Hello,

We supply builders of grinding and polishing cells, who fit our equipment into their own machines. They want a six-axis, floor-mounted arm with a gripper that picks up tap and handle castings and holds them against belts and mops. We expect to sell 1,500 a year and can pay about €32,000 each, without the control cabinet, which we already make.

It must carry 235 kg at the tool flange, gripper included, because some builders hang heavier castings there. The reach is 2.55 m from the upright axis to the wrist's centre. Stations stand round 300° of a circle. The main axes should turn at 80°/s or more and the wrist at 100°/s, returning to a point within 0.1 mm.

The taps have a bore 35 mm wide and 100 mm deep. Their whole outside must stay free for grinding. If power or air fails, the arm must stay put and keep its workpiece. With the motors off, a fitter must be able to release each axis on its own.

Wet grit flies everywhere, so we need IP67.

It has to fit the following:
- Tools: ISO 9409-1-160 with M12 threads.
- Floor plate: M24 threads 250 mm fore and aft by 300 mm sideways of the upright axis, and 180 by 315 mm, eight in all. Two 25 mm guide sleeves sit 330 mm to either side.
- Foot: 1,250 x 800 mm at most. Whole arm: 1,600 kg at most.
- Truck: forks 150 x 50 mm, up to 1,000 mm between centres.
- Cabinet: 400 V through a size 16B connector, and 24 V signals through a 12-pole M23 connector. Air comes at 6 bar in a 10 mm hose.

We understand that you have machining, sheet metal, welding, moulding and electronics assembly in house, and regular suppliers of castings, forgings, extrusions, drives and surface treatment.

Could you propose a design?

Kind regards

# The design

## What 235 kg at full reach does to the joints

The load weighs 235 × 9.81 = 2,305 N. I split the reach into 320 mm from the upright axis to the shoulder, 1,075 mm of lower arm, and √(1,142.5² + 200²) = 1,160 mm from elbow to wrist centre. That makes 2,555 mm.

The flange lies 200 mm beyond the wrist centre, so the load is 2.435 m from the shoulder and puts 5.6 kN m on it. With the links I estimate 13 kN m. At the elbow the load gives 2,305 N × 1.36 m = 3.1 kN m, and about 4.5 with the links.

## Holding up the lower arm

A large servo motor of 45 N m through a 201:1 cycloidal reducer at 80% gives 7.2 kN m. I rate the shoulder at 7.0, about half of what it must hold. There are three ways out:

- **A drive of twice the size.** It needs a larger motor and reducer for this axis alone, which the price doesn't favour.
- **A counterweight.** At 0.6 m behind the shoulder, 6.7 kN m takes 6,700 / (9.81 × 0.6) = 1,140 kg. That breaks the 1,600 kg limit.
- **A spring balancer.** This is the choice.

Two nested springs of 98 N/mm together are preloaded by 165 mm, which gives 16 kN with the lower arm upright. Fully forward they are compressed 200 mm more and pull with 35.8 kN on a 0.187 m lever, or 6.7 kN m. By my estimate the drive then never sees more than 6.9 kN m in any pose.

## One cheek at the shoulder

A forked shoulder would hold the lower arm from both sides, but its second bearing has to be bored in line with the reducer. The reducer's own main bearings are built for tilting loads, so the arm hangs on one side. The balancer's 35.8 kN alone pulls 0.294 m beside them, or 10.5 kN m, and their supplier must confirm that before release. The frame pays for this with a deep buttress and an inner gusset under its single cheek.

Axes 1 to 3 share one motor size, 220 mm across. Axis 1 has a hollow reducer, whose 96 mm bore passes a 90 mm cable tube. Motor and ratio would give axis 1 6.7 kN m and axis 3 7.2, but their reducers limit both to 4.9. The elbow's estimated 4.5 leaves only 0.4, so it must be worked out again once the links are weighed.

## A wrist that leaves its centre free

Axis 4 must let the wrist's leads through. Concentric shafts with bevel gears would keep the motors behind the elbow, but bevel pairs have to be matched and set. Hollow cycloidal reducers are compact and cost more than plain gears. The price settles it: axes 4 and 5 use the same three spur stages, 53/14, 71/14 and 87/14, or 119.3:1.

- **Axis 5:** 12 N m × 119.3 × 0.94 = 1,350 N m, rated 1,320.
- **Axis 4:** the same gears and rating, with a 24 N m motor.
- **Axis 6:** a 105:1 cycloidal reducer in the tilt housing, rated 780 N m.

The gears are 16MnCr5, hobbed and case-hardened. Grinding the flanks would cut the backlash but add cost to every gear, so the teeth are hobbed thin by their growth in the quench. The hardened meshes keep 0.10, 0.09 and 0.14 mm, which is 4.5 arcmin at the joint.

The forearm turns on two tapered roller bearings about 310 mm apart.

## Iron for the links, aluminium for the covers

At 1,500 a year a pattern pays for itself, while a welded arm would need cutting, welding and stress relief every time. The links are therefore sand castings of ductile iron, most of them cored hollow to stay within the mass limit. The lower arm has 10 mm walls and the forearm 7 mm. The forearm and its tube shaft are separate castings, because together they are too long for the lathe.

Gear covers, motor shields and lids are aluminium A356. Motor housings are sawn from extrusion. Flat covers are laser-cut steel.

## Leads that twist, and grit that stays out

Slip rings would allow endless turning, but 300° doesn't call for it. The leads lie in a loose turn in the base and rise through axis 1. They run inside the lower arm and cross the elbow in a 42 mm conduit. Four 8 mm leads pass through the tube shaft in an acetal liner and on to the wrist, gripped at both ends so that no twist reaches a plug.

Lids sit on NBR gaskets, gear covers on sealant, motors and reducers on O-rings, and the six axes have lip seals.

The balancer has to breathe, and a plain filter would let water in. Its rod displaces 0.31 l in about 22 l of air, which moves the pressure by only 1.4%, so a membrane vent will do. A seal made for turning shafts would let grit past on a sliding rod, so a wiper cleans it. Cover and rod guide sit on sealant, and each trunnion bush has a lip seal at both ends.

## Holding a tap from inside

Jaws round the tap would hide part of the surface to be ground. A steel collet opens only a little. I use a polyurethane sleeve, 34 mm outside, which a draw bar squeezes 8 mm shorter until it would swell to 36.1 mm. That fills a 35 mm bore. The piston has 121 cm² and pulls with 7.2 kN at 6 bar. Sleeve and tip enter 85 mm deep.

The gripping valve is open without current, and the valve block's inlet has a non-return valve. A hose torn behind them would still drop the tap, so a piloted non-return valve sits in the gripper's closing port, and only pressure on the releasing side opens it. Its pilot and the pressure switch are connected by 4 mm copper pipe.

## Order of assembly, and service

1. Motors are built on a bench.
2. The base takes its cable tube, fork pockets and connector plate. The frame comes down on it with reducer 1.
3. Reducer 2, the lower arm and motor 2 follow. The balancer is closed in a press and pinned in with the arm upright.
4. The arm housing arrives complete with the axis 4 gears, then the forearm, then the wrist.
5. The harness is threaded, the covers close, and the gearboxes get their oil. The gripper goes on last.

A motor is held by four screws and comes away with its pinion. Its brake goes too and the arm would fall, so the tool must come off first. For motors 2 and 3 the lower arm stands upright with the forearm level, and a hoist holds the forearm in a sling 0.6 m ahead of the elbow. The links' 1.4 kN m put 1,400 / 0.6 = 2.3 kN on it. The fitter then releases that axis by its button, and loosens the motor only once the arm hangs still. For motors 4 and 5 the wrist is likewise released on that axis first, until it hangs at rest. The valve in the gripper's closing port keeps 6 bar in it even with the hoses off. So before any of its screws is loosened, the tap is taken away, air and current are shut off, and the fitter slackens the pressure switch's pipe until no more air comes out. The gripper comes off closed, by four tie screws. Reducers 2, 3 and 6 are dowelled by reaming through both pieces, so a spare must be reamed in place.

## Against the brief

- **235 kg at the flange:** missed by the sum, and still to be tested. By estimate the shoulder has only 0.1 kN m to spare. Each 100 mm that the load's centre lies ahead of the flange adds 0.23 kN m, so 43 mm uses it up, and a casting of that weight reaches further. The balancer needs stronger springs, sized for the weighed links and the load centre that the buyer names; past 170 mm, or sooner if the links prove heavier, the elbow needs a larger reducer too.
- **Reach:** met, 2,551 mm with the lower arm at its 85° limit.
- **300° of stations:** met, 340°.
- **Speed:** rated at 90°/s or more on the main axes and 120°/s or more in the wrist. To be tested under load.
- **0.1 mm repeatability:** missed where the load on the wrist changes sides. There 4.5 arcmin over 200 mm is 0.26 mm at the flange, and about 0.8 mm at the tap, 640 mm out. Where load or approach holds the gears on one flank, it is to be tested. Question to the buyer: must the flange keep 0.1 mm when the load changes sides? Then axes 4 and 5 need reducers with under 1.2 arcmin of play each, as both add up when the wrist is bent, and these cost more.
- **35 mm bore, outside free:** met in size. Whether the sleeve holds against the pull of the belts is to be tested.
- **Staying put:** met on paper for the arm. The weakest cases, axes 4 and 5, hold 20 N m × 119.3 = 2,390 N m against 1,320 rated. If a hose tears, the valve in the gripper's closing port keeps the tap held. How long the gripper keeps its air is to be tested.
- **Release by hand:** met, with one button per brake, fed by 24 V. A released axis falls under its load, so a hoist must take that first.
- **IP67:** to be tested on the arm, balancer included.
- **Tool flange, floor plate and air:** met, with eleven M12 threads on a 160 mm circle, eight M24 holes at 250 x 300 and 180 x 315 mm, 25 mm guide holes at 330 mm, and a 10 mm push-in inlet.
- **Connectors:** met in size, 16B and 12-pole M23. The power contacts are open: 18 motor cores and the 24 V feeds must pass, nine cores at 25 A, but a plain 16B insert has 16 contacts for 16 A. It needs a modular insert. Question to the buyer: which insert does the cabinet's plug hold?
- **Foot:** met, 1,106 x 720 mm over the fork pockets, of 1,250 x 800 allowed.
- **Mass:** not yet shown. The specified mass is 1,330 kg with gripper. Adding up the links gives about 1,450 kg, under a tenth below the 1,600 allowed, so every piece's mass must be summed before release and the first arm must be weighed.
- **Forks:** met only with the plugs off and the forks against the pockets' outer walls, 937 mm between centres. There the rear fork passes the signal socket by almost 8 mm; at the pockets' own 903 mm it would touch it. The socket must move 10 mm up its plate.
- **Price:** not costed. Quotes and shop hours must be added up against the €32,000 before release. The sand castings, the shared motor size, the two equal gear sets with unground teeth and the absence of slip rings serve it.

Two things need watching in production. The lower arm's balancer boss, the tube shaft and the wrist fork's bearing boss are heavy places that may hide voids, so the first castings should be cut open. The largest reducer seats have only 0.04 mm of play and must be gauged.

Not yet in the model that follows:

- **Holding up its release:** the stronger balancer springs, the higher signal socket and the power connector's insert.
- **Waiting for the buyer's answers:** the reducers of elbow and wrist.

design.py (build123d, millimetres) builds the pieces and their assembly, and ends with product, the parts list, where each made piece names the folder of its shop programs. Its other words: bodies: what moves as one, the first standing still; joins: how the copies of a body hold; joints: a tree, each at 0 in the pose drawn; stops: copies that meet at the end of a range; loops: pins that close a linkage; couples: gears, screws, belts and cables; springs: their two ends; cables: drawn only; order: each copy with the way it comes from, and how far; show: about six seconds of the product at work; stands: false if it is held, hung or bolted down; mounted: what a wall, door or bench holds; yearly: how many are made in a year; spec: the ratings, loads, sizes and flows of such a product; drives: what moves each axis; tools: tool points with their payload. Part 1 of 5:

FILE: design.py
"""Six-axis floor-mounted arm, 235 kg at 2.55 m, with a pneumatic mandrel gripper for grinding work.

Each link is drawn in its own frame: x forward, y to the robot's left, z up, with the lower arm upright and the forearm level.
"""
import math
from bisect import bisect
from collections import defaultdict
from contextlib import contextmanager
from functools import cache
from itertools import accumulate
from typing import NamedTuple

from build123d import *


# ---- Axes
SHOULDER_X, SHOULDER_Z = 320, 780
LOWER_ARM, ELBOW_RISE, FOREARM, FLANGE_X = 1075, 200, 1142.5, 200
POSE = {1: 0, 2: 22, 3: 7, 4: 32, 5: 92, 6: 0}
RANGE = {1: (-170, 170), 2: (-65, 85), 3: (-180, 70), 4: (-300, 300), 5: (-120, 120), 6: (-360, 360)}

# ---- Shop sizes
STOCK, DRAFT, LEAD = 3, 1.5, 1  # machining stock on castings, their draft in degrees, lead-in chamfer of seats
SLIP, PILOT, BOND = 0.04, 0.15, 0.1  # play of a spigot that centres a shaft, of one that only locates a link, and of a bonded seat
SHRINK, PRESS, TIGHT, SNUG = 0.1, 0.06, 0.025, 0.012  # interference of a shrunk tube, a hub or bush, an outer ring, and an inner ring
GASKET, GASKET_SET = 1.5, 1.2  # as cut, and as squeezed under its cover
PITCH = {3: 0.5, 4: 0.7, 5: 0.8, 6: 1, 8: 1.25, 10: 1.5, 12: 1.75, 16: 2, 20: 2.5, 24: 3}
CLEAR = {3: 3.4, 4: 4.5, 5: 5.5, 6: 6.6, 8: 9, 10: 11, 12: 13.5, 16: 17.5, 20: 22, 24: 26}
HEAD = {3: 5.5, 4: 7, 5: 8.5, 6: 10, 8: 13, 10: 16, 12: 18, 16: 24, 20: 30}  # ISO 4762
KEY = {3: 2.5, 4: 3, 5: 4, 6: 5, 8: 6, 10: 8, 12: 10, 16: 14, 20: 17}
DOWEL = {8: 20, 10: 24, 12: 24, 16: 40}  # length for each diameter; half of it stands in each piece
DOWEL_SLOT = 2  # a dowel that only clocks a gear cover or a reducer stands in a slot this much longer than wide, which points at the other dowel or the spigot, so that pitch error goes free
MARK = (20, 8, 3)  # each axis has two notches, which line up at its zero: there the motor's turn count is set
WASHER, HEAD_SEAT = (13, 24, 2.5), 2.5  # hardened, under the M12 screws that carry forearm and wrist: 240 MPa on a machined seat that stands this proud
LUG, LUG_LONG, LUG_BARREL, EARTH_LEAD = (6.4, 12, 1), 20, 6, 4  # a toothed earth lug lies on bare metal, under an M6 screw of its own


class Motor(NamedTuple):
    """A servo motor along z: flange face at 0, shaft toward -z."""
    size: str
    across: float  # over the flats of the octagon
    corner: float  # cut off each corner
    pcd: float
    bolt: int
    spigot: float
    flange: float
    stator: float
    rotor: float
    stack: tuple  # from, to
    winding: float  # overhang of the potted end turns, which keep 5 mm of air to all metal
    housing_end: float
    shield_end: float
    cover_end: float
    tie: tuple  # thread, radius, length
    front_bearing: tuple  # bore, outside, width
    rear_bearing: tuple
    seal: tuple
    nose_bore: tuple  # diameter, depth
    cross_pin: tuple  # diameter, length
    brake: tuple  # diameter, length
    plug_angle: float = 24


LARGE = Motor("Large", 220, 50, 265, 12, 100, 20, 190, 122, (50, 147), 21, 194, 262, 320, (8, 108, 200), (40, 80, 18), (30, 62, 16), (40, 62, 7), (24, 32), (6, 36), (140, 36), 18)
MEDIUM = Motor("Medium", 170, 40, 205, 10, 80, 18, 146, 90, (45, 141), 18, 175, 246, 304, (8, 84, 180), (25, 52, 15), (20, 47, 14), (25, 40, 7), (16, 24), (5, 24), (104, 30))
SMALL = Motor("Small", 130, 31, 156, 8, 80, 16, 114, 76, (38, 107), 13, 132, 175, 0, (6, 64, 140), (25, 52, 15), (20, 47, 14), (25, 40, 7), (16, 24), (5, 24), (92, 26))
SPIGOT, NOSE, CROSS_PIN = 7, 16, 10.5  # how far a motor's spigot, its shaft and the pinion's pin stand out
WAVE_WASHER = 2  # as fitted behind the rear bearing
RESOLVER = (10, 37, 16)  # size 15: bore, outside, width
PLUG, ENTRY_Z = (22, 26, 28), 19
ENTRY, ENTRY_WINDOW, ENTRY_SCREWS = (84, 36, 13), (58, 28), [(-36, 0), (36, 0)]  # a split frame closes round the leads, over a window that passes their plugs
POWER, SIGNAL, HOSE = 12, 8, 10  # diameters
MOTOR_LEADS, WRIST_LEADS = [(21, POWER), (-21, SIGNAL)], [(y, SIGNAL) for y in (-21, -7, 7, 21)]  # place in the frame, diameter


class Reducer(NamedTuple):
    """A cycloidal reducer along z: the case's mounting face at 0, the carrier's face at out."""
    outside: float
    flange: float
    waist: float
    spigot: float
    out: float
    carrier: float
    race: float  # radial depth of the main bearings
    case_screws: tuple  # circle, count, thread, length
    out_screws: tuple
    bore: float
    sun: float
    ratio: float
    kg: float
    dowels: tuple  # in the carrier: circle, diameter, angles; uneven, so that the link goes on one way only


REDUCER = {1: Reducer(520, 40, 440, 440, 145, 380, 18, (480, 16, 12, 60), (300, 12, 16, 60), 96, 124, 185, 120, (300, 16, (60,))),  # its dowel stands over a post of the carrier
           2: Reducer(470, 90, 400, 380, 130, 330, 16, (432, 16, 12, 110), (210, 12, 16, 60), 50, 40, 201, 102, (210, 16, (0, 120, 210))),
           3: Reducer(370, 60, 305, 300, 125, 250, 14, (337, 12, 12, 80), (190, 16, 12, 50), 50, 40, 201, 57, (190, 12, (0, 90, 180, 225))),
           6: Reducer(196, 60, 160, 150, 78, 125, 8, (178, 12, 8, 75), (82, 12, 8, 20), 26, 20, 105, 9, (48, 10, (0, 120, 210)))}
CENTRE_GEAR, INPUT_GEAR_1 = 300, 60

# ---- Spur train of axes 4 and 5, from the joint to the motor; w runs from the gear room's floor to its cover
# 119.3:1. The output pinion's flanks bear 1110 MPa at the rated torque and 1700 at the peak, its roots 560 at the peak.
STAGES = [(4, 53, 14, 0.3), (2.5, 71, 14, 0.3), (1.5, 87, 14, 0.3)]  # module, wheel, pinion, the pinion's shift
# Nothing is set by hand: the bearing seats of case and cover are bored with their dowels. The teeth are hobbed thin by their mean growth in the quench,
# and plain bores and journals are ground true to the pitch circle after it; the second wheel is quenched on a splined mandrel. The flanks are not ground
# At worst a mesh closes by 0.035 (scatter of growth) + 0.025 (0.1 out of round) + 0.02 (centres) + 0.02 (run-out) = 0.1, which takes 0.073 of its backlash.
BACKLASH, GROWTH = (0.1, 0.09, 0.14), 0.00075  # of each mesh as hardened, 4.5 arcmin at the joint; as hobbed they have 0.17, 0.15 and 0.18
FLOOR, SPLIT, COVER_BEARINGS, COVER_TOP = 28, 38, 71, 94
CASE_BEARINGS, BEARING_BOSS = (0, 12), 70  # the second shaft's bearing stands on a boss, clear of the motor's threads under it
OUTPUT_W, SECOND_W, FIRST_W = (3, 45), (47, 69), (3, 21)
GEAR_BEARING, ABUTMENT, WARM = (25, 52, 15), 30, 0.04  # in the aluminium cover an outer ring is this tight, and still holds at 80 C
FIRST_SEAT, FIRST_HUB, FIRST_HUB_W, FIRST_KEY = 30, 52, (15, 33), (8, 7, 16)  # the first wheel is dished over that boss
SPLINE = (53, 60)  # the output pinion's teeth run on through the second wheel, turned down and tight on their flanks: 36 MPa at the peak torque
KEY_PROUD, KEYWAY = 3, 3.3  # DIN 6885: over the shaft, and into the hub
HUB, HUB_BORE, HUB_PILOT, HUB_SCREWS, HUB_DOWEL = 120, 70, 6, (95, 14, 10), 12  # two of the 14 places take dowels
SHIM, HUB_SHOULDER = 1.5, 134  # the shim is ground to the measured gap, from 0.8 to 2.2, to preload the joint's two bearings
TRAIN_ANGLES = {4: (34, -10, -25), 5: (169, 225, 139)}

# ---- Base
BASE_TOP, FOOT_X, FOOT_Y, FOOT_HIGH, BASE_PLATE = 230, 350, 360, 25, 30
BOX_HIGH, BOX_WIDE = 195, 310
FLOOR_BOLTS = [(sx * x, sy * y) for sx in (1, -1) for sy in (1, -1) for x, y in ((250, 300), (180, 315))]
POCKET, POCKET_Y, POCKET_Z, POCKET_SCREWS = (203.2, 76.2, 9.53, 150), 255, 46, 45
CONNECTOR_PLATE, CONNECTOR_Z = (300, 160, 4.76), 105
CABLE_TUBE, TUBE_SEAL = (90, 78), (90, 110, 12)
CARRIER_O_RINGS, DRAIN_RADIUS = [(115, 5), (240, 5)], 85  # reducer 1 drains between the two rings
BOTTOM_PLATE, BOTTOM_OPENING, BOTTOM_SCREWS, LEDGE = (494, 1.9), 450, (474, 12), (10, 21)
# A stop pin stands in a bored socket. It bears the peak torque of axis 2 at 310 MPa, and in a crash it bends before its boss breaks.
STOP_PIN, STOP_SOCKET, STOP_BOSS, STOP_RADIUS = (60, 118), 60, (52, 72), {1: 302, 2: 280, 3: 225}
BARREL_SOCKET, STOP_GRIP = 45, 98  # of the short pin in the arm housing's barrel
DAMPER, DAMPER_POST, DAMPER_FOOT, DAMPER_SPIGOT, DAMPER_GRIP = (60, 50), 44, 3, 16, 34

# ---- Frame
TABLE_Z, DECK_Z, DECK_TOP = BASE_TOP + REDUCER[1].out, 415, 445
PAD_Z, MOTOR_1_Z = DECK_TOP + 3, DECK_TOP + 9
MOTOR_1_ANGLE = 145
CHEEK_Y, MOTOR_2_Y = REDUCER[2].out, 250
RECESS_AT, RECESS, RECESS_Y, RECESS_FLOOR = (170, 527), (230, 106), 240, 168
RECESS_COVER, BOARD_GAP = (270, 146, 3.04), 9
JUNCTION_1, JUNCTION_BOX = (140, 10), (90, 110, 120)
RIB_X, RIB_WIDE, RIB_TOP = 232, 56, 538
NECK, NECK_TOP, TUBE_GROMMET = 140, 466, (122, 15)  # over the cable tube
BASE_LEADS = [(26, -23), (18, 0), (10, 18), (10, 30)]  # diameter and y in the cable tube: power of axes 1 to 3, of axes 4 to 6, signals, air

# ---- Balancer, along x from its trunnions
TRUNNION, BALANCER_Y, CRANK = (-350, 650), -215, 190
CAN, CAN_WALL, CAN_REAR, CAN_FRONT = 260, 7, -455, 240
JOURNAL, BLOCK_Y, BLOCK_WIDE, BLOCK_FOOT, BLOCK_SCREWS = 50, 187, 40, 45, 58
TRUNNION_SEAL = (JOURNAL, 58, 4)  # one at each end of a trunnion's bush, which bears 11 MPa between them
ROD, ROD_LONG, EYE_NECK, EYE_WIDE, EYE_BEARING = 44.45, 807, 100, 40, (50, 90, 23)
EYE_SEAL, EYE_CAP, EYE_CAP_SCREWS = (60, 80, 8), (122, 10), (107, 4)
GUIDE_SEAT, GUIDE_REAR, GUIDE_FRONT, ROD_BUSH, ROD_SEAL = 90, 60, CAN_FRONT + 18, (50.8, 38.1), (ROD, 57.15, 6.35)
SPRING_SEAT, PISTON_HIGH = 215, 16
SPRINGS = {"Outer": (230, 27, 11), "Inner": (168, 21, 15.5)}  # outside, wire, active coils; wound in opposite hands, 98 N/mm together, 560 and 590 MPa at full stroke
PRELOAD = 165  # 16 kN with the lower arm upright; 36 kN and 6.6 kN m with it fully forward

# ---- Lower arm: height, right and left side, rear and front, fullness
ARM_ROWS = [(-235, -178, -10, -235, 235, 5), (50, -180, -10, -232, 232, 5), (220, -205, -30, -198, 198, 5), (400, -256, -92, -168, 168, 5),
            (620, -314, -168, -156, 156, 5), (850, -350, -230, -160, 160, 5), (1040, -356, -240, -176, 176, 5), (1253, -356, -240, -178, 178, 5)]
ARM_WALL, ELBOW_Y = 10, -230
ARM_HUBS = {2: (0, 0, 32, 270), 3: (LOWER_ARM, ELBOW_Y, 27, 240)}  # height, face, wall, opening
HUB_WEB, HARNESS, CLAMP_WALL, CLAMP_REACH, CLAMP_EARS = 12, 42, 140, 70, 29
CONDUIT_FITTING = (50, 10, 58, 14, 54)  # thread, its length, hexagon, height, collar
WINDOW_AT, WINDOW = (-55, 525), (56, 125)
PIN_FACE, DAMPER_ANGLE, DAMPER_Y = -183, 25, {2: -10, 3: -227}
DAMPER_RIB = (140, 135, 12)  # the tip of the rib that blends each of the shoulder's damper bosses into the arm

# ---- Arm housing
DRUM_Y, MOTOR_3_Y = ELBOW_Y + REDUCER[3].out, -52
BARREL, BARREL_FRONT, CASE_FLOOR, SADDLE_Z = 312, 172, -180, 368
CASE = [(0, 200, 148), (165, 345, 105), (345, 320, 55), (345, 165, 55)]
CASE_BODY, CASE_LEDGE, CASE_FILLER = [CASE[0], (165, 325, 100), (345, 265, 55), CASE[3]], -190, (368, 342)  # the case falls away over the motor; the cover's flange stands on behind it, with the oil filler
CASE_POCKET = 12  # in the gear room's floor
FRONT_BEARING, REAR_BEARING, TUBE_HEAD = (140, 210, 45), (HUB, 180, 38), 170
COLLAR, COLLAR_HIGH, COLLAR_SCREWS = 326, 27, (264, 8, 10)
COLLAR_SPIGOT, COLLAR_GRIP, COLLAR_SEAL = (230, 3), 13, (TUBE_HEAD, 200, 13)
COLLAR_RELIEF = 0.3  # over the spigot's end, so that the collar bears on its screwed face alone
TUBE_SCREWS, SLEEVE_SEAL = (128, 10, 12), (70, 90, 10)
LINER, LINER_SEAT, LINER_PLAY = (63.5, 57.15), (63.8, 12), 2  # an acetal tube keeps the wrist's leads off the tube shaft's cored bore; it is pressed into its mouth, and grows freely into the cable sleeve
MOUTH, MOUTH_COLLAR = 96, (102, 3)  # the liner's bell mouth is shut in between tube shaft and forearm
REAR_CAP = (200, 70)
DRUM_WALL, COLLAR_WALL, SADDLE_WALL = 38, 40, 25  # they keep their blind threads out of the oil
ARM_BOX_AT, ARM_BOX_HIGH, VALVES_AT = (85, -67), 72, (10, 56)  # the box stands on the saddle's front edge, and its conduit leaves forward

# ---- Forearm and wrist, from the wrist centre
FOREARM_REAR, WRIST_REAR, WRIST_FLANGE, WRIST_SPIGOT, WRIST_PILOT = -942.5, -375, 25, 200, 8
FOREARM_ROWS = [(FOREARM_REAR - STOCK, -126, 126, -128, 128, 2), (-860, -122, 112, -142, 142, 2.3), (-620, -112, 108, -142, 142, 2.5),
                (-460, -118, 112, -137, 137, 2.7), (WRIST_REAR + STOCK, -124, 122, -138, 138, 3)]
FOREARM_WALL, LID_Y = 7, 120
LID = [(x, z, 50) for x in (-790, -465) for z in (-70, 70)]
WRIST_SCREWS = [(y, z) for y in (-66, -22, 22, 66) for z in (-114, 114)]
GAP, GEAR_FLOOR, CABLE_FACE, THROAT = 103, -133, 133, -173
GEAR_CHEEK = [(0, 0, 136), (-292, 88, 45), (-292, -88, 45)]
CABLE_CHEEK = [(0, 0, 112), (-313, 80, 42), (-313, -80, 42)]
TILT_BEARING, TILT_SEAL, TILT_PAD = (HUB, 165, 22), (HUB, 140, 7), 96
TILT_REAR, MOTOR_6_X, TILT_FRONT, TILT_WALL = -100, 69, 100, 8
TILT_ROWS = [(TILT_REAR - STOCK, -95, 95, -101, 101, 5.5), (-30, -97, 97, -102, 102, 5.5), (62, -98, 98, -102, 102, 5), (TILT_FRONT + STOCK, -99, 99, -100, 100, 3)]
DISC, DISC_PCD, DISC_RECESS = 200, 160, (100, 8)  # ISO 9409-1-160
# The wrist's leads are gripped at both ends of each length that moves: in the rear cap and on a bracket in the wrist, 1050 mm apart for the twist of axis 4;
# on the cable cheek and in the support trunnion for the loose turn of axis 5
BRACKET_Y, BRACKET_SCREWS = 48, [(14, -78), (14, 78)]
TWIN_CLAMP, TWIN_PITCH, TWIN_CLAMP_AT = (30, 36, 27), 20, (-150, -58)  # DIN 3015-3, size 1D
TRUNNION_GROMMET, TRUNNION_LEADS = (104, 124), (10, 6)  # from and to in y; x, and z each way

# ---- Gripper, along z from the tool flange
ADAPTER_END, BARREL_END, HEAD_END, BELL_END, MANDREL_END, SLEEVE_END = 60, 165, 190, 290, 415, 460
GRIP_BARREL, GRIP_BORE, GRIP_DEPTH, GRIP_HEAD, GRIP_BELL, MANDREL = 176, 125, 50, 250, 184, 44
DRAW_BAR, GRIP_STROKE, GRIP_SCREWS, GRIP_PILOT, GRIP_FLOOR, GRIP_TURN = 15.875, 8, (152, 6, 8), 100, 12, 30
FLANGE_SCREWS, FLANGE_GRIP, TIE_SCREWS, GRIP_DOWEL = (30, 60, 120, 210, 240, 300), 16, (60, 120, 240, 300), (68, 150)  # the closed cylinder comes off its adapter by the four tie screws; its dowel's radius and angle
MANDREL_FLANGE, MANDREL_DOWELS, MANDREL_NOSE = (68, 12), (54, 3), (22, 36)  # the knurled nose drives the sleeve from inside
HOLDING_VALVE = (10, 7, 16, 38, 15.5)  # thread, its length, hexagon, height, collar; it keeps the grip if a hose tears
NIP = 0.1  # the bell stands this far off the head, so that its screws clamp the mandrel's flange
RING_MAGNET, SEALING_WASHER = (108, 120, 6), (8.7, 14, 1)
ROD_GLAND, ROD_GLAND_Z, BAR_LEAD = (19.2, 2.7), 176, (2, 3)  # the draw bar's O-ring lies in a closed groove, and rides up a lead-in this much under size and this long; both ends have it, so the bar fits either way round


# ---------------------------------------------------------------- Lofted bodies
def section(x, y0, y1, z0, z1, n, slope):
    """The outline across X at x: y0 to y1 wide, z0 to z1 high. n: 2 an ellipse, 6 nearly square. Both halves lean in from z = 0 by slope, the draft."""
    y, half, edges = (y0 + y1) / 2, (y1 - y0) / 2, []
    for high in (z1, z0):
        lean = min(slope * abs(high), 0.6 * half)
        turns = [k * math.pi / 400 for k in range(401)]
        rise = [abs(math.sin(t)) ** (2 / n) if 0 < k < 400 else 0 for k, t in enumerate(turns)]
        fine = [Vector(x, y + (half - lean * r) * math.copysign(abs(math.cos(t)) ** (2 / n), math.cos(t)), high * r) for t, r in zip(turns, rise)]
        run = [0, *accumulate((b - a).length for a, b in zip(fine, fine[1:]))]
        spots = [(bisect(run, s := run[-1] * k / 12) - 1, s) for k in range(1, 12)]
        points = [fine[0], *(fine[i] + (fine[i + 1] - fine[i]) * ((s - run[i]) / (run[i + 1] - run[i])) for i, s in spots), fine[-1]]
        ways = [Vector(0, -lean, way * high).normalized() * (run[-1] / 12) for way in (1, -1)]
        edges.append(Edge.make_spline(points, ways, parameters=list(range(13)), scale=False))
    return Wire(edges)


def barrel_end(row, depth):
    """Rows that close an end over depth, as a barrel about y."""
    x, y0, y1, z0, z1, n = row
    return [(x + depth * (1 - math.sqrt(1 - f * f)), y0, y1, z0 * f, z1 * f, n) for f in (0.12, 0.2, 0.3, 0.4, 0.5, 0.6, 0.7, 0.8, 0.87, 0.93, 0.97, 0.99, 1)]


def even(rows, count):
    """Rows at even steps, on curves that pass through the given ones and never overshoot them."""
    steps = [math.hypot(b[0] - a[0], max(abs(v - u) for u, v in zip(a[1:5], b[1:5]))) for a, b in zip(rows, rows[1:])]
    rates = [[(v - u) / h for u, v in zip(a, b)] for a, b, h in zip(rows, rows[1:], steps)]
    slopes = [rates[0], *([2 * p * q / (p + q) if p * q > 0 else 0 for p, q in zip(a, b)] for a, b in zip(rates, rates[1:])), rates[-1]]
    out = []
    for i in range(count):
        s, k = i * sum(steps) / (count - 1), 0
        while k < len(steps) - 1 and s > steps[k]:
            s, k = s - steps[k], k + 1
        t, h = s / steps[k], steps[k]
        out.append([(1 + 2 * t) * (1 - t) ** 2 * a + t * (1 - t) ** 2 * h * p + t * t * (3 - 2 * t) * b + t * t * (t - 1) * h * q
                    for a, b, p, q in zip(rows[k], rows[k + 1], slopes[k], slopes[k + 1])])
    return out


def body(rows, wall=0, barrels=False, at=Plane.XY):
    """A smooth solid along X through rows (x, y0, y1, z0, z1, n), with square or barrel ends; with wall, the room inside it."""
    rows = [(x, y0 + wall, y1 - wall, z0 + wall, z1 - wall, n) for x, y0, y1, z0, z1, n in rows]
    if barrels:
        first, last = (rows[0][0] + wall, *rows[0][1:]), (rows[-1][0] - wall, *rows[-1][1:])
        rows = barrel_end(first, first[4]) + rows[1:-1] + barrel_end(last, -last[4])[::-1]
    return Solid.make_loft([at * section(*row, math.tan(math.radians(DRAFT))) for row in even(rows, 36 if barrels else 9)])


# ---------------------------------------------------------------- Places and plain shapes
# A level is the coordinate along a side's axis; (u, v) are the two others in the order x, y, z.
TOP, BOTTOM = Plane.XY, Plane((0, 0, 0), (1, 0, 0), (0, 0, -1))
LEFT, RIGHT = Plane((0, 0, 0), (1, 0, 0), (0, 1, 0)), Plane((0, 0, 0), (1, 0, 0), (0, -1, 0))
FRONT, REAR = Plane((0, 0, 0), (0, 1, 0), (1, 0, 0)), Plane((0, 0, 0), (0, 1, 0), (-1, 0, 0))
FLIP = Rot(180, 0, 0)


def on(side, level, u=0, v=0):
    """A place on a side of a piece, with its z pointing out of that side."""
    return Location(side) * Pos(u, v * round(sum(side.y_dir)), level * round(sum(side.z_dir)))


def spots(side, level, points):
    return [on(side, level, *point) for point in points]


def polar(radius, angle, about=(0, 0)):
    return about[0] + radius * math.cos(math.radians(angle)), about[1] + radius * math.sin(math.radians(angle))


def ring(place, pcd, count, start=None):
    """Places on a circle; the first lies half a step off the x axis unless start is given."""
    return [place * Pos(*polar(pcd / 2, (180 / count if start is None else start) + 360 * k / count)) for k in range(count)]


def grid(u, v, about=(0, 0)):
    return [(about[0] + su * u, about[1] + sv * v) for su, sv in ((1, 1), (-1, 1), (-1, -1), (1, -1))]


def oblong(long, wide, radius, about=(0, 0)):
    return [(u, v, radius) for u, v in grid(long / 2 - radius, wide / 2 - radius, about)]


def belt(corners, grow=0):
    """The taut line round circles (u, v, r), anticlockwise: for each its centre, radius, and the angles where the line meets and leaves it."""
    mid = [sum(c[k] for c in corners) / len(corners) for k in (0, 1)]
    corners = sorted(corners, key=lambda c: math.atan2(c[1] - mid[1], c[0] - mid[0]))
    leave = [math.degrees(math.atan2(b[1] - a[1], b[0] - a[0]) - math.acos((a[2] - b[2]) / math.dist(a[:2], b[:2])))
             for a, b in zip(corners, corners[1:] + corners[:1])]
    return [(c[:2], c[2] + grow, leave[k - 1], leave[k - 1] + (leave[k] - leave[k - 1]) % 360) for k, c in enumerate(corners)]


def seen_from(side, corners):
    return [(u, v * round(sum(side.y_dir)), r) for u, v, r in corners]


def outline(side, level, corners, grow=0):
    """The face inside the taut line round the corners."""
    if len(corners) == 1:
        return on(side, level, *corners[0][:2]) * Face(Wire.make_circle(corners[0][2] + grow))
    arcs, edges = belt(seen_from(side, corners), grow), []
    for (centre, r, a, b), (centre2, r2, a2, _) in zip(arcs, arcs[1:] + arcs[:1]):
        edges += [Edge.make_three_point_arc(*(polar(r, t, centre) for t in (a, (a + b) / 2, b))), Edge.make_line(polar(r, b, centre), polar(r2, a2, centre2))]
    return on(side, level) * Face(Wire(edges))


def along(corners, inset, count, start=0.0):
    """Points evenly spread along an outline, inset from it."""
    wire = outline(TOP, 0, corners, -inset).outer_wire()
    return [(round((p := wire.position_at((start + k) / count % 1)).X), round(p.Y)) for k in range(count)]


def slab(side, level, corners, high, edge=0, grow=0, draft=DRAFT):
    """An outline raised from a level toward its side, drafted, with its far edge rounded."""
    with BuildPart() as part:
        extrude(outline(side, level, corners, grow), high, dir=side.z_dir, taper=draft)
        if edge:
            fillet(part.faces().sort_by(Axis((0, 0, 0), side.z_dir))[-1].edges(), edge)
    return part.part.solid()


def spun(profile, place=Pos()):
    """A solid of revolution about z through (diameter, z) points."""
    with BuildPart() as part:
        with BuildSketch(Plane.XZ):
            with BuildLine():
                Polyline([(d / 2, z) for d, z in profile], close=True)
            make_face()
        revolve(axis=Axis.Z)
    return place * part.part.solid()


def rod(place, d, z0, z1):
    return place * Pos(0, 0, z0) * Solid.make_cylinder(d / 2, z1 - z0)


def block(x, y, z):
    return Pos(x[0], y[0], z[0]) * Solid.make_box(x[1] - x[0], y[1] - y[0], z[1] - z[0])


def remove(*solids):
    add(list(solids), mode=Mode.SUBTRACT)


def hollow(skin, room):
    with BuildPart() as part:
        add(skin)
        remove(room)
    return part.part


# ---------------------------------------------------------------- Machined features; the z of each place points at the tool
class Round(NamedTuple):
    """A ring from inner to outer diameter, cleared from top down to bottom. fit: its "bore" or its "spigot" is finished and chamfered at z = 0; of a "mouth" only the chamfer is cut."""
    name: str
    place: Location
    outer: float
    inner: float
    top: float
    bottom: float
    fit: str = ""
    lead: float = LEAD

    def solids(self):
        outer, inner = [(self.outer, self.bottom), (self.outer, self.top)], [(self.inner, self.top), (self.inner, self.bottom)]
        if self.fit in ("bore", "mouth"):
            outer[self.fit == "bore":] = [(self.outer, -self.lead), (self.outer + 2 * (self.lead + self.top), self.top)]
        if self.fit == "spigot":
            inner[:1] = [(self.inner, self.top), (self.inner - 2 * self.lead - 0.2, 0.1), (self.inner, -self.lead)]
        return [spun(outer + inner, self.place)]


def facing(name, place, d, inner=0, over=STOCK + 1):
    return Round(name, place, d, inner, over, 0)


def seat(name, place, d, depth, cored=None, lead=LEAD, over=0.1):
    """A fitting bore; cored: the diameter that is open already, if not the usual stock under it."""
    return Round(name, place, d, d - 2 * STOCK - 4 if cored is None else cored, over, -depth, "bore", lead)


def bearing_seat(name, place, size, depth, cored):
    """To N7; over 100 it is milled, not bored, and takes twice the interference."""
    return seat(name, place, size[1] - TIGHT * (2 if size[1] > 100 else 1), depth, cored)


def spigot(name, place, d, high, outer):
    return Round(name, place, outer, d, STOCK + 1, -high, "spigot", LEAD / 2)


class Rim(NamedTuple):
    """A joint face: the band from just outside an outline to wide inside it."""
    name: str
    side: Plane
    level: float
    corners: list
    wide: float

    def solids(self):
        band = outline(self.side, self.level, self.corners, 4) - outline(self.side, self.level, self.corners, -self.wide)
        return [Solid.extrude(band.face(), self.side.z_dir * (STOCK + 1))]


class Flat(NamedTuple):
    """A pad, faced over long x wide; the cutter leaves the corners round."""
    name: str
    place: Location
    long: float
    wide: float
    over: float = STOCK + 1

    def solids(self):
        return [self.place * Solid.extrude(outline(TOP, 0, oblong(self.long, self.wide, 15.875 / 2)), (0, 0, self.over))]


class Wall(NamedTuple):
    """An upright face along x, milled with the cutter's side; the metal stays toward -y."""
    name: str
    place: Location
    long: float
    high: float

    def solids(self):
        return [self.place * block((-self.long / 2, self.long / 2), (0, STOCK + 1), (0, self.high))]


class BackFace(NamedTuple):
    """A round face that looks away from the tool, cut with a disc cutter that enters through its bore."""
    name: str
    place: Location
    outer: float
    bore: float

    def solids(self):
        return [rod(self.place, self.outer, -STOCK - 1, 0)]


class Holes(NamedTuple):
    """Holes of diameter d, depth deep to the drill's shoulder, entered from over. thread: (diameter, pitch, depth); sink: a flat-bottomed (diameter, depth)."""
    name: str
    places: list
    d: float
    depth: float
    thread: tuple = None
    sink: tuple = None
    reamed: bool = False
    over: float = 0

    @property
    def cone(self):
        """Drills over 25 are flat."""
        return 0.3 * self.d * (self.d <= 25)

    def solids(self):
        steps = [s for s in (self.sink, self.thread and self.thread[::2], (self.d, self.depth)) if s]
        tops = [self.over + 0.2] + [-depth for _, depth in steps]
        wall = [point for (d, depth), top in zip(steps, tops) for point in ((d, top), (d, -depth))]
        hole = spun([(0, tops[0]), *wall, (0, -self.depth - self.cone)])
        return [place * hole for place in self.places]


def tapped(name, places, d, depth, pitch=None, **more):
    pitch = pitch or PITCH[d]
    return Holes(name, places, round(d - pitch + 0.01, 1) if d - pitch < 13 else d - pitch, depth + 3 * pitch, (d, pitch, depth), **more)


def passing(name, places, d, depth, sunk=None, **more):
    """Clearance holes for screws of thread d, counterbored by sunk."""
    return Holes(name, places, CLEAR[d], depth + 1, sink=None if sunk is None else (HEAD[d] + 2 if d > 5 else HEAD[d] + 1.5, sunk), **more)


def dowel_holes(name, places, d):
    return Holes(name, places, d, DOWEL[d] / 2 + 2, reamed=True)


def earth_thread(place, name="earth thread"):
    return tapped(name, [place], 6, 14)


def o_ring_groove(place, d, cord):
    """In a face: the ring is squeezed by 22%."""
    return Round("O-ring groove", place, d + 2 * cord, d - 0.7 * cord, 0.1, -0.78 * cord)


class Keyseat(NamedTuple):
    name: str
    place: Location
    long: float
    wide: float
    deep: float

    def solids(self):
        ends = [(0, way * (self.long - self.wide) / 2, self.wide / 2) for way in (-1, 1)]
        return [self.place * slab(TOP, -self.deep, ends, self.deep + 1, draft=0)]


def zero_mark(name, place, radius, angle=0):
    """A notch that points away from the place's axis."""
    return Keyseat(name, place * Pos(*polar(radius, angle)) * Rot(0, 0, angle - 90), *MARK)


def dowel_slot(name, place, d):
    """It lies along the place's x."""
    return Keyseat(name, place * Rot(0, 0, -90), d + DOWEL_SLOT, d, DOWEL[d] / 2 + 2)


def machined(casting, work):
    with BuildPart() as part:
        add(casting)
        for feature in work:
            remove(*feature.solids())
    return part.part


# ---------------------------------------------------------------- Layout that several pieces share
def train(axis):
    """Centres of the output wheel, the two intermediate shafts and the motor."""
    centres = [(0, ELBOW_RISE) if axis == 4 else (0, 0)]
    for (module, wheel, pinion, _), angle in zip(STAGES, TRAIN_ANGLES[axis]):
        centres.append(polar(module * (wheel + pinion) / 2, angle, centres[-1]))
    return centres


GEAR_SIDE = {4: (REAR, CASE_FLOOR, CASE), 5: (RIGHT, GEAR_FLOOR, GEAR_CHEEK)}
FACING = {4: FRONT, 5: LEFT}
CASE_SCREWS = {4: along(CASE, 11, 12, 0.3), 5: along(GEAR_CHEEK, 11, 10, 0.4)}
CASE_DOWELS = {4: along(CASE, 11, 2, 0.8 / 6), 5: along(GEAR_CHEEK, 11, 2, 2.9 / 5)}


def in_train(axis, w, centre):
    side, floor, _ = GEAR_SIDE[axis]
    return on(side, floor - w, *centre)


def hub_dowels(place):
    return ring(place, HUB_SCREWS[0], 2, 0)


def hub_screws(place):
    return [p for k, p in enumerate(ring(place, *HUB_SCREWS[:2], 0)) if k % (HUB_SCREWS[1] // 2)]


SHOULDER = (SHOULDER_X, SHOULDER_Z)
MOTOR_AT = {1: Rot(0, 0, MOTOR_1_ANGLE) * Pos((CENTRE_GEAR + INPUT_GEAR_1) / 2 + 1, 0, MOTOR_1_Z) * Rot(0, 0, 180),
            2: on(LEFT, MOTOR_2_Y, *SHOULDER) * Rot(0, 0, 180),
            3: on(LEFT, MOTOR_3_Y),
            4: on(FRONT, CASE_FLOOR + FLOOR, *train(4)[3]) * Rot(0, 0, -90),
            5: on(LEFT, GEAR_FLOOR + FLOOR, *train(5)[3]),
            6: on(REAR, MOTOR_6_X) * Rot(0, 0, 180)}
MOTOR = {1: LARGE, 2: LARGE, 3: LARGE, 4: MEDIUM, 5: SMALL, 6: SMALL}
REDUCER_AT = {1: on(BOTTOM, TABLE_Z), 2: on(RIGHT, CHEEK_Y, *SHOULDER), 3: on(RIGHT, DRUM_Y), 6: on(FRONT, TILT_FRONT) * Rot(0, 0, 15)}
DISC_REAR = TILT_FRONT + REDUCER[6].out - FLANGE_X
CARRIER_AT = {1: on(BOTTOM, BASE_TOP), 2: on(RIGHT, 0), 3: on(RIGHT, ELBOW_Y, 0, LOWER_ARM), 6: on(TOP, DISC_REAR)}  # its face, in the link that is screwed to it
REACH = math.dist(TRUNNION, SHOULDER)
EYE_AT = tuple((t - s) * CRANK / REACH for t, s in zip(TRUNNION, SHOULDER))


def motor_screws(axis):
    return ring(MOTOR_AT[axis], MOTOR[axis].pcd, 4)


def motor_screw_length(m):
    return (m.flange + m.bolt + 4) // 5 * 5


def case_screws(axis):
    return ring(REDUCER_AT[axis], *REDUCER[axis].case_screws[:2])


def case_dowel(axis):
    pcd, _, d, _ = REDUCER[axis].case_screws
    return REDUCER_AT[axis] * Pos(pcd / 2, 0), d


def carrier_dowels(axis):
    pcd, d, angles = REDUCER[axis].dowels
    return [CARRIER_AT[axis] * Pos(*polar(pcd / 2, angle)) * FLIP for angle in angles], d


def motor_pad(axis, through, wall=0):
    """The face, spigot seat with its O-ring chamfer, and four blind threads that take a motor.
    On a reducer's own axis the seat is bored through the wall, in one set-up with the reducer's."""
    m, place = MOTOR[axis], MOTOR_AT[axis]
    seats = [seat(f"motor {axis} spigot seat", place, m.spigot, SPIGOT + 3, through - 6, lead=2.7)]
    if wall:
        seats = [seat(f"motor {axis} spigot seat", place * Pos(0, 0, -wall) * FLIP, m.spigot, wall + 1, through - 6, over=2),
                 Round(f"motor {axis} O-ring seat", place, m.spigot, through - 6, 0.1, -2.7, "mouth", 2.7)]
    return [Flat(f"motor {axis} pad", place, m.across + 2, m.across + 2), *seats, tapped(f"motor {axis} threads", motor_screws(axis), m.bolt, motor_screw_length(m) - m.flange + 3)]


def motor_bosses(axis, high):
    """A raised ring and four screw bosses, where a wall keeps the cutter from a whole pad."""
    return [place * slab(TOP, -high, [(0, 0, r)], high + STOCK) for place, r in ((MOTOR_AT[axis], 93), *((p, 15) for p in motor_screws(axis)))]


def motor_boss_work(axis, through, wall=0):
    _, *seats, threads = motor_pad(axis, through, wall)
    return [facing(f"motor {axis} ring", MOTOR_AT[axis], 192, through - 6), *seats, threads._replace(sink=(34, 0), over=STOCK + 1)]


def reducer_pad(axis):
    """The face, spigot seat with its O-ring chamfer, circle of threads and dowel slot that take a reducer's case."""
    r, place = REDUCER[axis], REDUCER_AT[axis]
    return [facing(f"reducer {axis} face", place, r.outside + 6, r.spigot - 12),
            seat(f"reducer {axis} spigot seat", place, r.spigot, round(0.12 * r.out) + 1, lead=2.7),
            tapped(f"reducer {axis} threads", case_screws(axis), r.case_screws[2], r.case_screws[3] - r.flange + 3), dowel_slot(f"reducer {axis} dowel slot", *case_dowel(axis))]


def oil_holes(places, depth, over=STOCK + 1):
    return Holes("oil plugs, M16x1.5", places, 14.5, depth, (16, 1.5, 14), (25, 0), over=over)


def stop_socket(place, depth=STOP_SOCKET, cored=None, over=STOCK + 1):
    return [facing("stop pin boss", place, STOP_PIN[0] + 12, over=over), seat("stop pin socket", place, STOP_PIN[0], depth, cored)]


def stop_core(place):
    return spun([(0, STOCK - STOP_SOCKET), (STOP_PIN[0] - 9, STOCK - STOP_SOCKET), (STOP_PIN[0] - 5, 10), (0, 10)], place)


def stop_screws(places):
    return [place * Pos(0, 0, -STOP_BOSS[1]) * FLIP for place in places]


def stop_seats(places):
    return [*(f for place in places for f in (*stop_socket(place), facing("socket floor", place * Pos(0, 0, -STOP_SOCKET), STOP_PIN[0] - 6))),
            passing("stop pin screws", stop_screws(places), 12, STOP_BOSS[1] - STOP_SOCKET + STOCK, 0, over=STOCK + 1)]


def gear_room(axis, corners, w, high, way=1):
    """The oil room inside a gear case or its cover, less the bosses of the screws and dowels."""
    side, floor, _ = GEAR_SIDE[axis]
    side = side if way > 0 else FACING[axis]
    with BuildPart() as part:
        add(slab(side, floor - w, corners, high, 6, grow=-12))
        remove(*[spun([(0, -1), (24, -1), (24 + high / 12, high + 1), (0, high + 1)], on(side, floor - w, *p)) for p in CASE_SCREWS[axis] + CASE_DOWELS[axis]])
    return part.part.solids().sort_by(SortBy.VOLUME)[-1]


def case_room(axis, corners, hub, pocket):
    """The oil room of a gear case. Its floor is pocketed between the hub and the bosses of bearings, motor and motor screws."""
    m, low = MOTOR[axis], -pocket - 1
    bosses = [(in_train(axis, 0, centre), d, w) for centre, d, w in zip(train(axis), (hub, BEARING_BOSS, BEARING_BOSS, m.spigot + 24), (0, *CASE_BEARINGS, 0))]
    bosses += [(place * Pos(0, 0, -FLOOR) * FLIP, m.bolt + 20, 0) for place in motor_screws(axis)]
    with BuildPart() as part:
        add(gear_room(axis, corners, SPLIT + 6, SPLIT + 6 + pocket, -1))
        for place, d, w in bosses:
            remove(spun([(0, low), (d + (w - low) / 12, low), (d, w), (0, w)], place))
    return part.part


def gear_case_work(axis):
    side, floor, corners = GEAR_SIDE[axis]
    return [Rim("cover face", side, floor - SPLIT, corners, 28),
            *[f for centre, w in zip(train(axis)[1:3], CASE_BEARINGS) for f in (bearing_seat("gear bearing seat", in_train(axis, w, centre), GEAR_BEARING, GEAR_BEARING[2], 0),
                                                                                Round("relief under the inner ring", in_train(axis, w - GEAR_BEARING[2], centre), 42, 0, 0.1, -2))],
            tapped("cover threads", spots(side, floor - SPLIT, CASE_SCREWS[axis]), 8, 18),
            Holes("cover dowels", spots(side, floor - SPLIT, CASE_DOWELS[axis]), 8, 14, reamed=True)]


# ---------------------------------------------------------------- Base
FOOT = oblong(2 * FOOT_X + 2 * STOCK + 6, 2 * FOOT_Y, 30)
POCKET_HOLES = [(y + dy, POCKET_Z) for y in (-POCKET_Y, POCKET_Y) for dy in (-POCKET_SCREWS, POCKET_SCREWS)]
PLATE_HOLES = [(y, CONNECTOR_Z + z) for y in (-138, 0, 138) for z in (-70, 70)]
BASE_SCREWS = ring(on(BOTTOM, BASE_TOP - BASE_PLATE), *REDUCER[1].out_screws[:2])
BOTTOM_HOLES = [polar(BOTTOM_SCREWS[0] / 2, 360 * (k + 0.5) / BOTTOM_SCREWS[1]) for k in range(BOTTOM_SCREWS[1])]
DRAIN_1 = on(BOTTOM, BASE_TOP - 16, -DRAIN_RADIUS, 0)
BASE_EARTH = on(BOTTOM, BASE_TOP - BASE_PLATE) * Rot(0, 0, -30) * Pos(-155, 0)


@cache
def base_room():
    with BuildPart() as part:
        add(spun([(0, -50), (568, -50), (572, -STOCK), (570, LEDGE[0] - STOCK), (BOTTOM_OPENING, LEDGE[0] - STOCK), (BOTTOM_OPENING, LEDGE[1]), (569, LEDGE[1]), (568, 38),
                  (438, 137), (392, BASE_TOP - BASE_PLATE - STOCK), (256, BASE_TOP - BASE_PLATE - STOCK), (236, BASE_TOP - 18),
                  (134, BASE_TOP - 18), (120, BASE_TOP - 28), (CABLE_TUBE[1] + 1, BASE_TOP - 28), (CABLE_TUBE[1] - 3, BASE_TOP + 50), (0, BASE_TOP + 50)]))
        add(slab(REAR, -100, oblong(BOX_WIDE - 54, 116, 20, (0, CONNECTOR_Z)), FOOT_X - 70, draft=0))
        add(slab(REAR, -100, oblong(BOX_WIDE - 22, 156, 20, (0, CONNECTOR_Z - 6)), FOOT_X - 125, 8, draft=0))
    return part.part


@cache
def base_skin():
    with BuildPart() as part:
        add(slab(TOP, -STOCK, FOOT, FOOT_HIGH + STOCK, 8))
        bell = spun([(0, 0), (604, 0), (590, 42), (456, 142), (416, 196), (412, BASE_TOP + 9), (0, BASE_TOP + 9)])
        add(bell.fillet(40, bell.edges().filter_by(GeomType.CIRCLE).filter_by_position(Axis.Z, 100, 200)))
        add(slab(TOP, 0, oblong(260, BOX_WIDE + 16, 12, (-FOOT_X + 121, 0)), BOX_HIGH, 8))
        add(slab(TOP, BOX_HIGH - 10, oblong(76, 44, 12, (-STOP_RADIUS[1], 0)), 145, 5))
        loft([outline(TOP, z, oblong(thick, wide, 10, (-STOP_RADIUS[1], 0))) for z, thick, wide in ((BOX_HIGH - 10, 36, 240), (280, 30, 36))])  # the stop lug's gusset
        add([slab(TOP, 0, oblong(36, POCKET[3] + 6, 8, (x, y)), 2 * POCKET_Z, 5) for x, y in grid(FOOT_X - 12.5, POCKET_Y)])
        remove(*[block((x, x + 20), (-400, 400), (-10, 400)) for x in (-FOOT_X - 22.4, FOOT_X + STOCK)])
    return part.part


@cache
def base_casting():
    return hollow(base_skin(), base_room())


BASE_WORK = [
    *[Flat(f"underside, {half} half", on(BOTTOM, 0, way * FOOT_X / 2, 0), FOOT_X + 24, 2 * FOOT_Y + 20) for half, way in (("front", 1), ("rear", -1))],
    facing("screw head seat", on(BOTTOM, BASE_TOP - BASE_PLATE), 330, 248), earth_thread(BASE_EARTH, "earth thread in the head seat"),
    facing("top", on(TOP, BASE_TOP + 6), 420, 370),
    seat("carrier seat", on(TOP, BASE_TOP + 6), REDUCER[1].carrier + PILOT, 6, 70, over=STOCK + 1),
    *[o_ring_groove(on(TOP, BASE_TOP), *size) for size in CARRIER_O_RINGS],
    facing("bottom plate seat", on(BOTTOM, LEDGE[0]), BOTTOM_PLATE[0] + 4, BOTTOM_OPENING - 6), tapped("threads in the plate seat", spots(BOTTOM, LEDGE[0], BOTTOM_HOLES), 6, 13),
    oil_holes([DRAIN_1], 20)._replace(name="drain fitting seat"),
    seat("cable tube seat", on(TOP, BASE_TOP), CABLE_TUBE[0], 25, 70),
    Flat("rear face", on(REAR, -FOOT_X, 0, BOX_HIGH / 2), 2 * FOOT_Y + 10, BOX_HIGH + 16),
    Flat("front face", on(FRONT, FOOT_X, 0, POCKET_Z), 2 * FOOT_Y + 10, 2 * POCKET_Z + 16),
    passing("carrier screws", ring(on(TOP, BASE_TOP), *REDUCER[1].out_screws[:2]), 16, BASE_PLATE), dowel_slot("carrier dowel slot", ring(CARRIER_AT[1], REDUCER[1].dowels[0], 1, *REDUCER[1].dowels[2])[0] * FLIP, REDUCER[1].dowels[1]),
    zero_mark("zero mark", on(TOP, BASE_TOP + 6), REDUCER[1].carrier / 2 + 16),
    Holes("floor bolts, M24", spots(TOP, FOOT_HIGH - 2, FLOOR_BOLTS), 25, FOOT_HIGH, sink=(48, 0), over=3),
    Holes("guide sleeves", spots(TOP, FOOT_HIGH, [(0, -330), (0, 330)]), 25, FOOT_HIGH + 2, reamed=True),
    tapped("fork pocket threads", spots(FRONT, FOOT_X, POCKET_HOLES) + spots(REAR, -FOOT_X, POCKET_HOLES), 16, 35),
    tapped("connector plate threads", spots(REAR, -FOOT_X, PLATE_HOLES), 6, 14)]


def make_base():
    return machined(base_casting(), BASE_WORK)


# ---------------------------------------------------------------- Frame
POST_X = TRUNNION[0] + BLOCK_FOOT
POSTS = (BALANCER_Y - BLOCK_Y, BALANCER_Y + BLOCK_Y)
DECK = [(0, 0, 286), (STOP_RADIUS[1], 0, STOP_BOSS[0] + 10), (325, 210, 45), (-148, 250, 40), (-274, 100, 40), (POST_X + 26, POSTS[0], 42), (-200, POSTS[0], 42)]
STOPS_2 = [polar(STOP_RADIUS[2], 90 - end - way * (DAMPER_ANGLE + 11), SHOULDER) for end, way in zip(RANGE[2], (-1, 1))]
CHEEK = [(*SHOULDER, 243), (135, 925, 105), (62, 450, 32), (275, 450, 32)]
# Buttress and gusset hold the cheek's foot to 120 MPa under payload and balancer, and to 205 with axis 1 at its peak torque too.
BUTTRESS = [(*SHOULDER, 160), (50, 452, 30), (325, 452, 30), (50, 600, 30)]  # a deep box round the boards' recess, from the shoulder's dome down to the deck
STOP_1 = on(BOTTOM, DECK_Z + 2, STOP_RADIUS[1], 0)
COVER_HOLES = [(RECESS_AT[0] + x, RECESS_AT[1] + z) for x in (-118, 0, 118) for z in (-64, 64)]
OIL_1 = spots(TOP, DECK_TOP - 1, [polar(175, -60), polar(175, -115)])
OIL_2 = [on(LEFT, MOTOR_2_Y, SHOULDER_X, SHOULDER_Z + z) for z in (-138, 138)]
JUNCTION_SCREWS, BOX_EARTH = [(0, -65), (0, 65)], Pos(33, -95) * Rot(0, 0, 90)  # beside each junction box, its link's earth screw
FRAME_BOX_PLACE, FRAME_CONDUIT, ARM_CONDUIT = on(TOP, PAD_Z, *JUNCTION_1), on(RIGHT, -JUNCTION_BOX[1] / 2, 0, 52), on(FRONT, JUNCTION_BOX[0] / 2, -15, 30)
BOARD_WAY, BOARD_HOLE, GROMMET, BOARD_LEADS = (JUNCTION_1[0], RECESS_AT[1] - 12), 60, 10, [polar(14, a) for a in (90, 180, 270, 0)]

@cache
def frame_casting():
    with BuildPart() as part:
        add(slab(TOP, DECK_Z, DECK, DECK_TOP - DECK_Z, 10))
        add(slab(BOTTOM, DECK_Z, [(0, 0, 263)], DECK_Z - TABLE_Z + STOCK, 2))
        add(motor_bosses(1, 20))
        add([slab(TOP, DECK_TOP - 10, oblong(JUNCTION_BOX[0], 160, 12, JUNCTION_1), 13 + STOCK), FRAME_BOX_PLACE * BOX_EARTH * slab(TOP, -13, [(0, 0, 11), (30, 0, 11)], 13 + STOCK)])
        for y in POSTS:  # the balancer's two posts
            loft([outline(TOP, DECK_TOP - 12, oblong(116, 60, 12, (POST_X + 50, y))), outline(TOP, TRUNNION[1] + 82, oblong(52, 44, 12, (POST_X + 23, y)))])
        add(slab(LEFT, CHEEK_Y + 2, CHEEK, 36, 14))
        add(slab(LEFT, CHEEK_Y + 1, BUTTRESS, RECESS_Y + STOCK - CHEEK_Y - 1, 6))
        loft([outline(TOP, z, [(RIB_X, y, wide / 2) for y in (toe, CHEEK_Y + 5)]) for z, toe, wide in ((DECK_TOP - 10, -70, RIB_WIDE), (RIB_TOP, CHEEK_Y - 10, RIB_WIDE - 8))])  # the cheek's inner gusset
        add(slab(TOP, DECK_TOP - 10, [(POST_X + 65, POSTS[0] + 15, 24), (-125, -195, 24)], 45, 8))  # a rib from the outer post to the table
        add([slab(TOP, DECK_TOP - 10, [(0, 0, NECK / 2)], NECK_TOP + STOCK - DECK_TOP + 10), slab(TOP, DECK_Z + 2, [(STOP_RADIUS[1], 0, STOP_BOSS[0] - 2)], STOP_BOSS[1] + STOCK, 8)])
        add([slab(LEFT, CHEEK_Y - STOCK + 1, [(*p, STOP_BOSS[0]), ((p[0] + SHOULDER_X) / 2, (p[1] + SHOULDER_Z) / 2, 70)], 48, 8) for p in STOPS_2])
        add([slab(LEFT, CHEEK_Y + 30, [(*p, STOP_BOSS[0] - 10)], STOP_BOSS[1] + STOCK - 30, 6) for p in STOPS_2])
        boss = spun([(0, -STOCK), (476, -STOCK), (472, 58), (430, 62), (372, 90), (336, 96), (330, MOTOR_2_Y + STOCK - CHEEK_Y), (0, MOTOR_2_Y + STOCK - CHEEK_Y)], on(LEFT, CHEEK_Y, *SHOULDER) * Rot(0, 0, 90))
        add(boss.fillet(10, boss.edges().filter_by(GeomType.CIRCLE).filter_by_position(Axis.Y, CHEEK_Y + 57, CHEEK_Y + 59)))
        remove(spun([(0, -10), (REDUCER[2].spigot - 6, -10), (REDUCER[2].spigot - 7, 50), (340, 68), (300, 74), (290, 90), (94, 96), (94, 130), (0, 130)], on(LEFT, CHEEK_Y, *SHOULDER)),
               spun([(0, TABLE_Z - 10), (REDUCER[1].spigot - 6, TABLE_Z - 10), (REDUCER[1].spigot - 7, 421), (100, 421), (100, 480), (0, 480)]),
               *map(stop_core, [STOP_1, *spots(RIGHT, CHEEK_Y, STOPS_2)]),
               rod(MOTOR_AT[1], 74, -46, 10),
               slab(RIGHT, RECESS_Y + 10, oblong(*RECESS, 18, RECESS_AT), RECESS_Y + 10 - RECESS_FLOOR, 6),
               slab(RIGHT, RECESS_Y - 24, oblong(RECESS[0] - 2, 60, 17, (RECESS_AT[0], DECK_TOP + 33)), RECESS_Y - 25 - RECESS_FLOOR, 6),
               slab(RIGHT, RECESS_Y + 10, [(82, 618, 14), (140, 618, 14), (112, 668, 14)], 58, 6), slab(REAR, 440, oblong(42, 104, 14, (189, 510)), 118, 8),  # pockets in the buttress
               block((-20, STOPS_2[0][0] - STOP_BOSS[0] + 9), (CHEEK_Y - 10, RECESS_Y), (660, 800)),  # a flat lets the driver past to motor 1
               rod(on(LEFT, CHEEK_Y, *BOARD_WAY), BOARD_HOLE, -10, 60))
    return part.part


FRAME_WORK = [
    *reducer_pad(1), *stop_seats([STOP_1]),
    *motor_boss_work(1, 74),
    Flat("junction box pad", FRAME_BOX_PLACE, JUNCTION_BOX[0] + 6, 166), facing("earth pad", FRAME_BOX_PLACE * BOX_EARTH, 40), earth_thread(FRAME_BOX_PLACE * BOX_EARTH),
    facing("neck", on(TOP, NECK_TOP), NECK + 2, 94), seat("grommet seat", on(TOP, NECK_TOP), *TUBE_GROMMET, 94),
    seat("cable tube seal seat", on(TOP, NECK_TOP - TUBE_GROMMET[1]), TUBE_SEAL[1], NECK_TOP - TUBE_GROMMET[1] - DECK_TOP + TUBE_SEAL[2], 94),
    tapped("junction box threads", [FRAME_BOX_PLACE * Pos(*p) for p in JUNCTION_SCREWS], 8, 14),
    oil_holes(OIL_1, 26),
    *reducer_pad(2), *stop_seats(spots(RIGHT, CHEEK_Y, STOPS_2)),
    facing("shoulder boss", MOTOR_AT[2], 336, 88), *motor_pad(2, 94, 24)[1:], oil_holes(OIL_2, 34),
    Flat("board cover face", on(LEFT, RECESS_Y, *RECESS_AT), RECESS_COVER[0] + 18, RECESS_COVER[1] + 14),
    tapped("board cover threads", spots(LEFT, RECESS_Y, COVER_HOLES), 6, 14),
    *[Flat("bearing block face", on(REAR, POST_X, y, TRUNNION[1]), 70, 176, 8) for y in POSTS],
    tapped("bearing block threads", [on(REAR, POST_X, y, TRUNNION[1] + z) for y in POSTS for z in (-BLOCK_SCREWS, BLOCK_SCREWS)], 16, 30)]
LIFTING_THREAD = tapped("lifting eye", [on(TOP, SHOULDER_Z + CHEEK[0][2], SHOULDER_X, CHEEK_Y + 28)], 16, 28)


def make_frame():
    return machined(frame_casting(), [*FRAME_WORK, LIFTING_THREAD])


# ---------------------------------------------------------------- Lower arm
ARM_PLANE = Plane((0, 0, 0), (0, 0, 1), (-1, 0, 0))
DAMPERS = {2: spots(LEFT, DAMPER_Y[2], [polar(STOP_RADIUS[2], 90 + way * DAMPER_ANGLE) for way in (-1, 1)]), 3: [on(LEFT, DAMPER_Y[3], 0, LOWER_ARM - STOP_RADIUS[3])]}
ARM_SCREWS = {axis: ring(on(RIGHT, y - wall, 0, z), *REDUCER[axis].out_screws[:2]) for axis, (z, y, wall, _) in ARM_HUBS.items()}
PIN_AT = on(RIGHT, PIN_FACE, *EYE_AT)
ARM_EARTH = on(RIGHT, -ARM_HUBS[2][2]) * Rot(0, 0, 90) * Pos(-110, 0)  # between two of the shoulder's screws
CLAMPS = [on(REAR, CLAMP_WALL, y, z) for y, z in ((-205, 500), (-291, 830))]
CLAMP_SCREWS = spots(TOP, CLAMP_REACH + 6, [(0, -CLAMP_EARS), (0, CLAMP_EARS)])


@cache
def arm_skin():
    with BuildPart() as part:
        add(body(ARM_ROWS, barrels=True, at=ARM_PLANE))
        add([slab(LEFT, y - 40, [(0, z, REDUCER[axis].carrier / 2 + 16)], 48.5) for axis, (z, y, _, _) in ARM_HUBS.items()])
        add([rod(PIN_AT, 96, -100, STOCK), slab(FRONT, CLAMP_WALL + 14, oblong(50, 50, 8, (CLAMPS[0].position.Y, CLAMPS[0].position.Z)), 14, 3, draft=5)])
        add([rod(place, DAMPER[0] + 12, -70, STOCK) for place in DAMPERS[2]] + [rod(place, DAMPER[0] + 12, -25, STOCK) for place in DAMPERS[3]])
        add([slab(LEFT, DAMPER_Y[2] - 68, [(p.X, p.Z, DAMPER[0] / 2 + 12), (math.copysign(DAMPER_RIB[0], p.X), *DAMPER_RIB[1:])], 60, 8) for p in (place.position for place in DAMPERS[2])])
        remove(rod(PIN_AT, EYE_BEARING[0] - 8, -55, 10))
    return part.part


@cache
def arm_room():
    """The hollow, with the two hub openings and the window."""
    with BuildPart() as part:
        add(body(ARM_ROWS, ARM_WALL, barrels=True, at=ARM_PLANE))
        remove(*[rod(on(RIGHT, y - wall - STOCK, 0, z), REDUCER[axis].carrier + 20, -60, 0) for axis, (z, y, wall, _) in ARM_HUBS.items()])
        add([rod(on(RIGHT, y - wall, 0, z), REDUCER[axis].out_screws[0] - 45, HUB_WEB - wall, STOCK + 1) for axis, (z, y, wall, _) in ARM_HUBS.items()])  # a thin web inside each screw circle
        remove(*[block((opening / 2 - 12, 240), (y - wall - 22, y), (z - 50, z + 50)) for z, y, wall, opening in ARM_HUBS.values()])  # pads that feed the hubs from the front wall
        remove(spun([(0, 0), (92, 0), (92, -68), (42, -76), (40, -106), (0, -106)], PIN_AT), *[rod(place, 36, -30, 0) for place in CLAMPS])
        remove(*[spun([(0, 0), (50, 0), (50, -75), (30, -120), (30, -220), (0, -220)], place) for place in DAMPERS[2]])  # posts from wall to wall
        remove(slab(RIGHT, DAMPER_Y[3], [(0, LOWER_ARM - z, 25) for z in (STOP_RADIUS[3], 120)], 31, draft=0), spun([(0, 0), (70, 0), (70, -24), (30, -62), (0, -62)], DAMPERS[3][0]))  # a boss, and a rib to the elbow's hub
        add([rod(on(RIGHT, y - wall - 50, 0, z), opening, 0, 140) for z, y, wall, opening in ARM_HUBS.values()])
        add(slab(LEFT, -175, [(WINDOW_AT[0], WINDOW_AT[1] + way * (WINDOW[1] - WINDOW[0]) / 2, WINDOW[0] / 2) for way in (-1, 1)], 85, draft=0))
    return part.part


@cache
def lower_arm_casting():
    return hollow(arm_skin(), arm_room())


def arm_hub_work(axis):
    (z, y, wall, _), r = ARM_HUBS[axis], REDUCER[axis]
    pcd, count, thread, _ = r.out_screws
    return [facing(f"axis {axis} hub", on(LEFT, y + 6, 0, z), r.carrier + 38, r.carrier - 10),
            seat(f"axis {axis} carrier seat", on(LEFT, y + 6, 0, z), r.carrier + PILOT, 6, 0, over=STOCK + 1),
            facing(f"axis {axis} screw head seat", on(RIGHT, y - wall, 0, z), pcd + HEAD[thread] + 4, pcd - 48),
            passing(f"axis {axis} carrier screws", ring(on(LEFT, y, 0, z), pcd, count), thread, wall), Holes(f"axis {axis} carrier dowels", *carrier_dowels(axis), wall + 2, reamed=True),
            zero_mark(f"axis {axis} zero mark", on(LEFT, y + 6, 0, z), r.carrier / 2 + 16)]


LOWER_ARM_WORK = [
    *arm_hub_work(2), *arm_hub_work(3),
    *[f for axis, places in DAMPERS.items() for place in places for f in (facing(f"axis {axis} damper boss", place, DAMPER[0] + 2), seat(f"axis {axis} damper seat", place, DAMPER_POST, DAMPER_SPIGOT + 1, 0),
                                                                          tapped(f"axis {axis} damper thread", [place * Pos(0, 0, -DAMPER_SPIGOT - 1)], 16, 26))],
    facing("axis 2 balancer pin boss", PIN_AT, 100), seat("axis 2 balancer pin bore", PIN_AT, EYE_BEARING[0], 60, 0),
    tapped("axis 2 balancer pin thread", [PIN_AT * Pos(0, 0, -60)], 16, 30), passing("harness clamp screws", [place * Pos(0, 0, -12) * FLIP for place in CLAMPS], 8, 12, 0, over=17),
    earth_thread(ARM_EARTH)]


def make_lower_arm():
    return machined(lower_arm_casting(), LOWER_ARM_WORK)


# ---------------------------------------------------------------- Arm housing
TUBE_AXIS = (0, ELBOW_RISE)
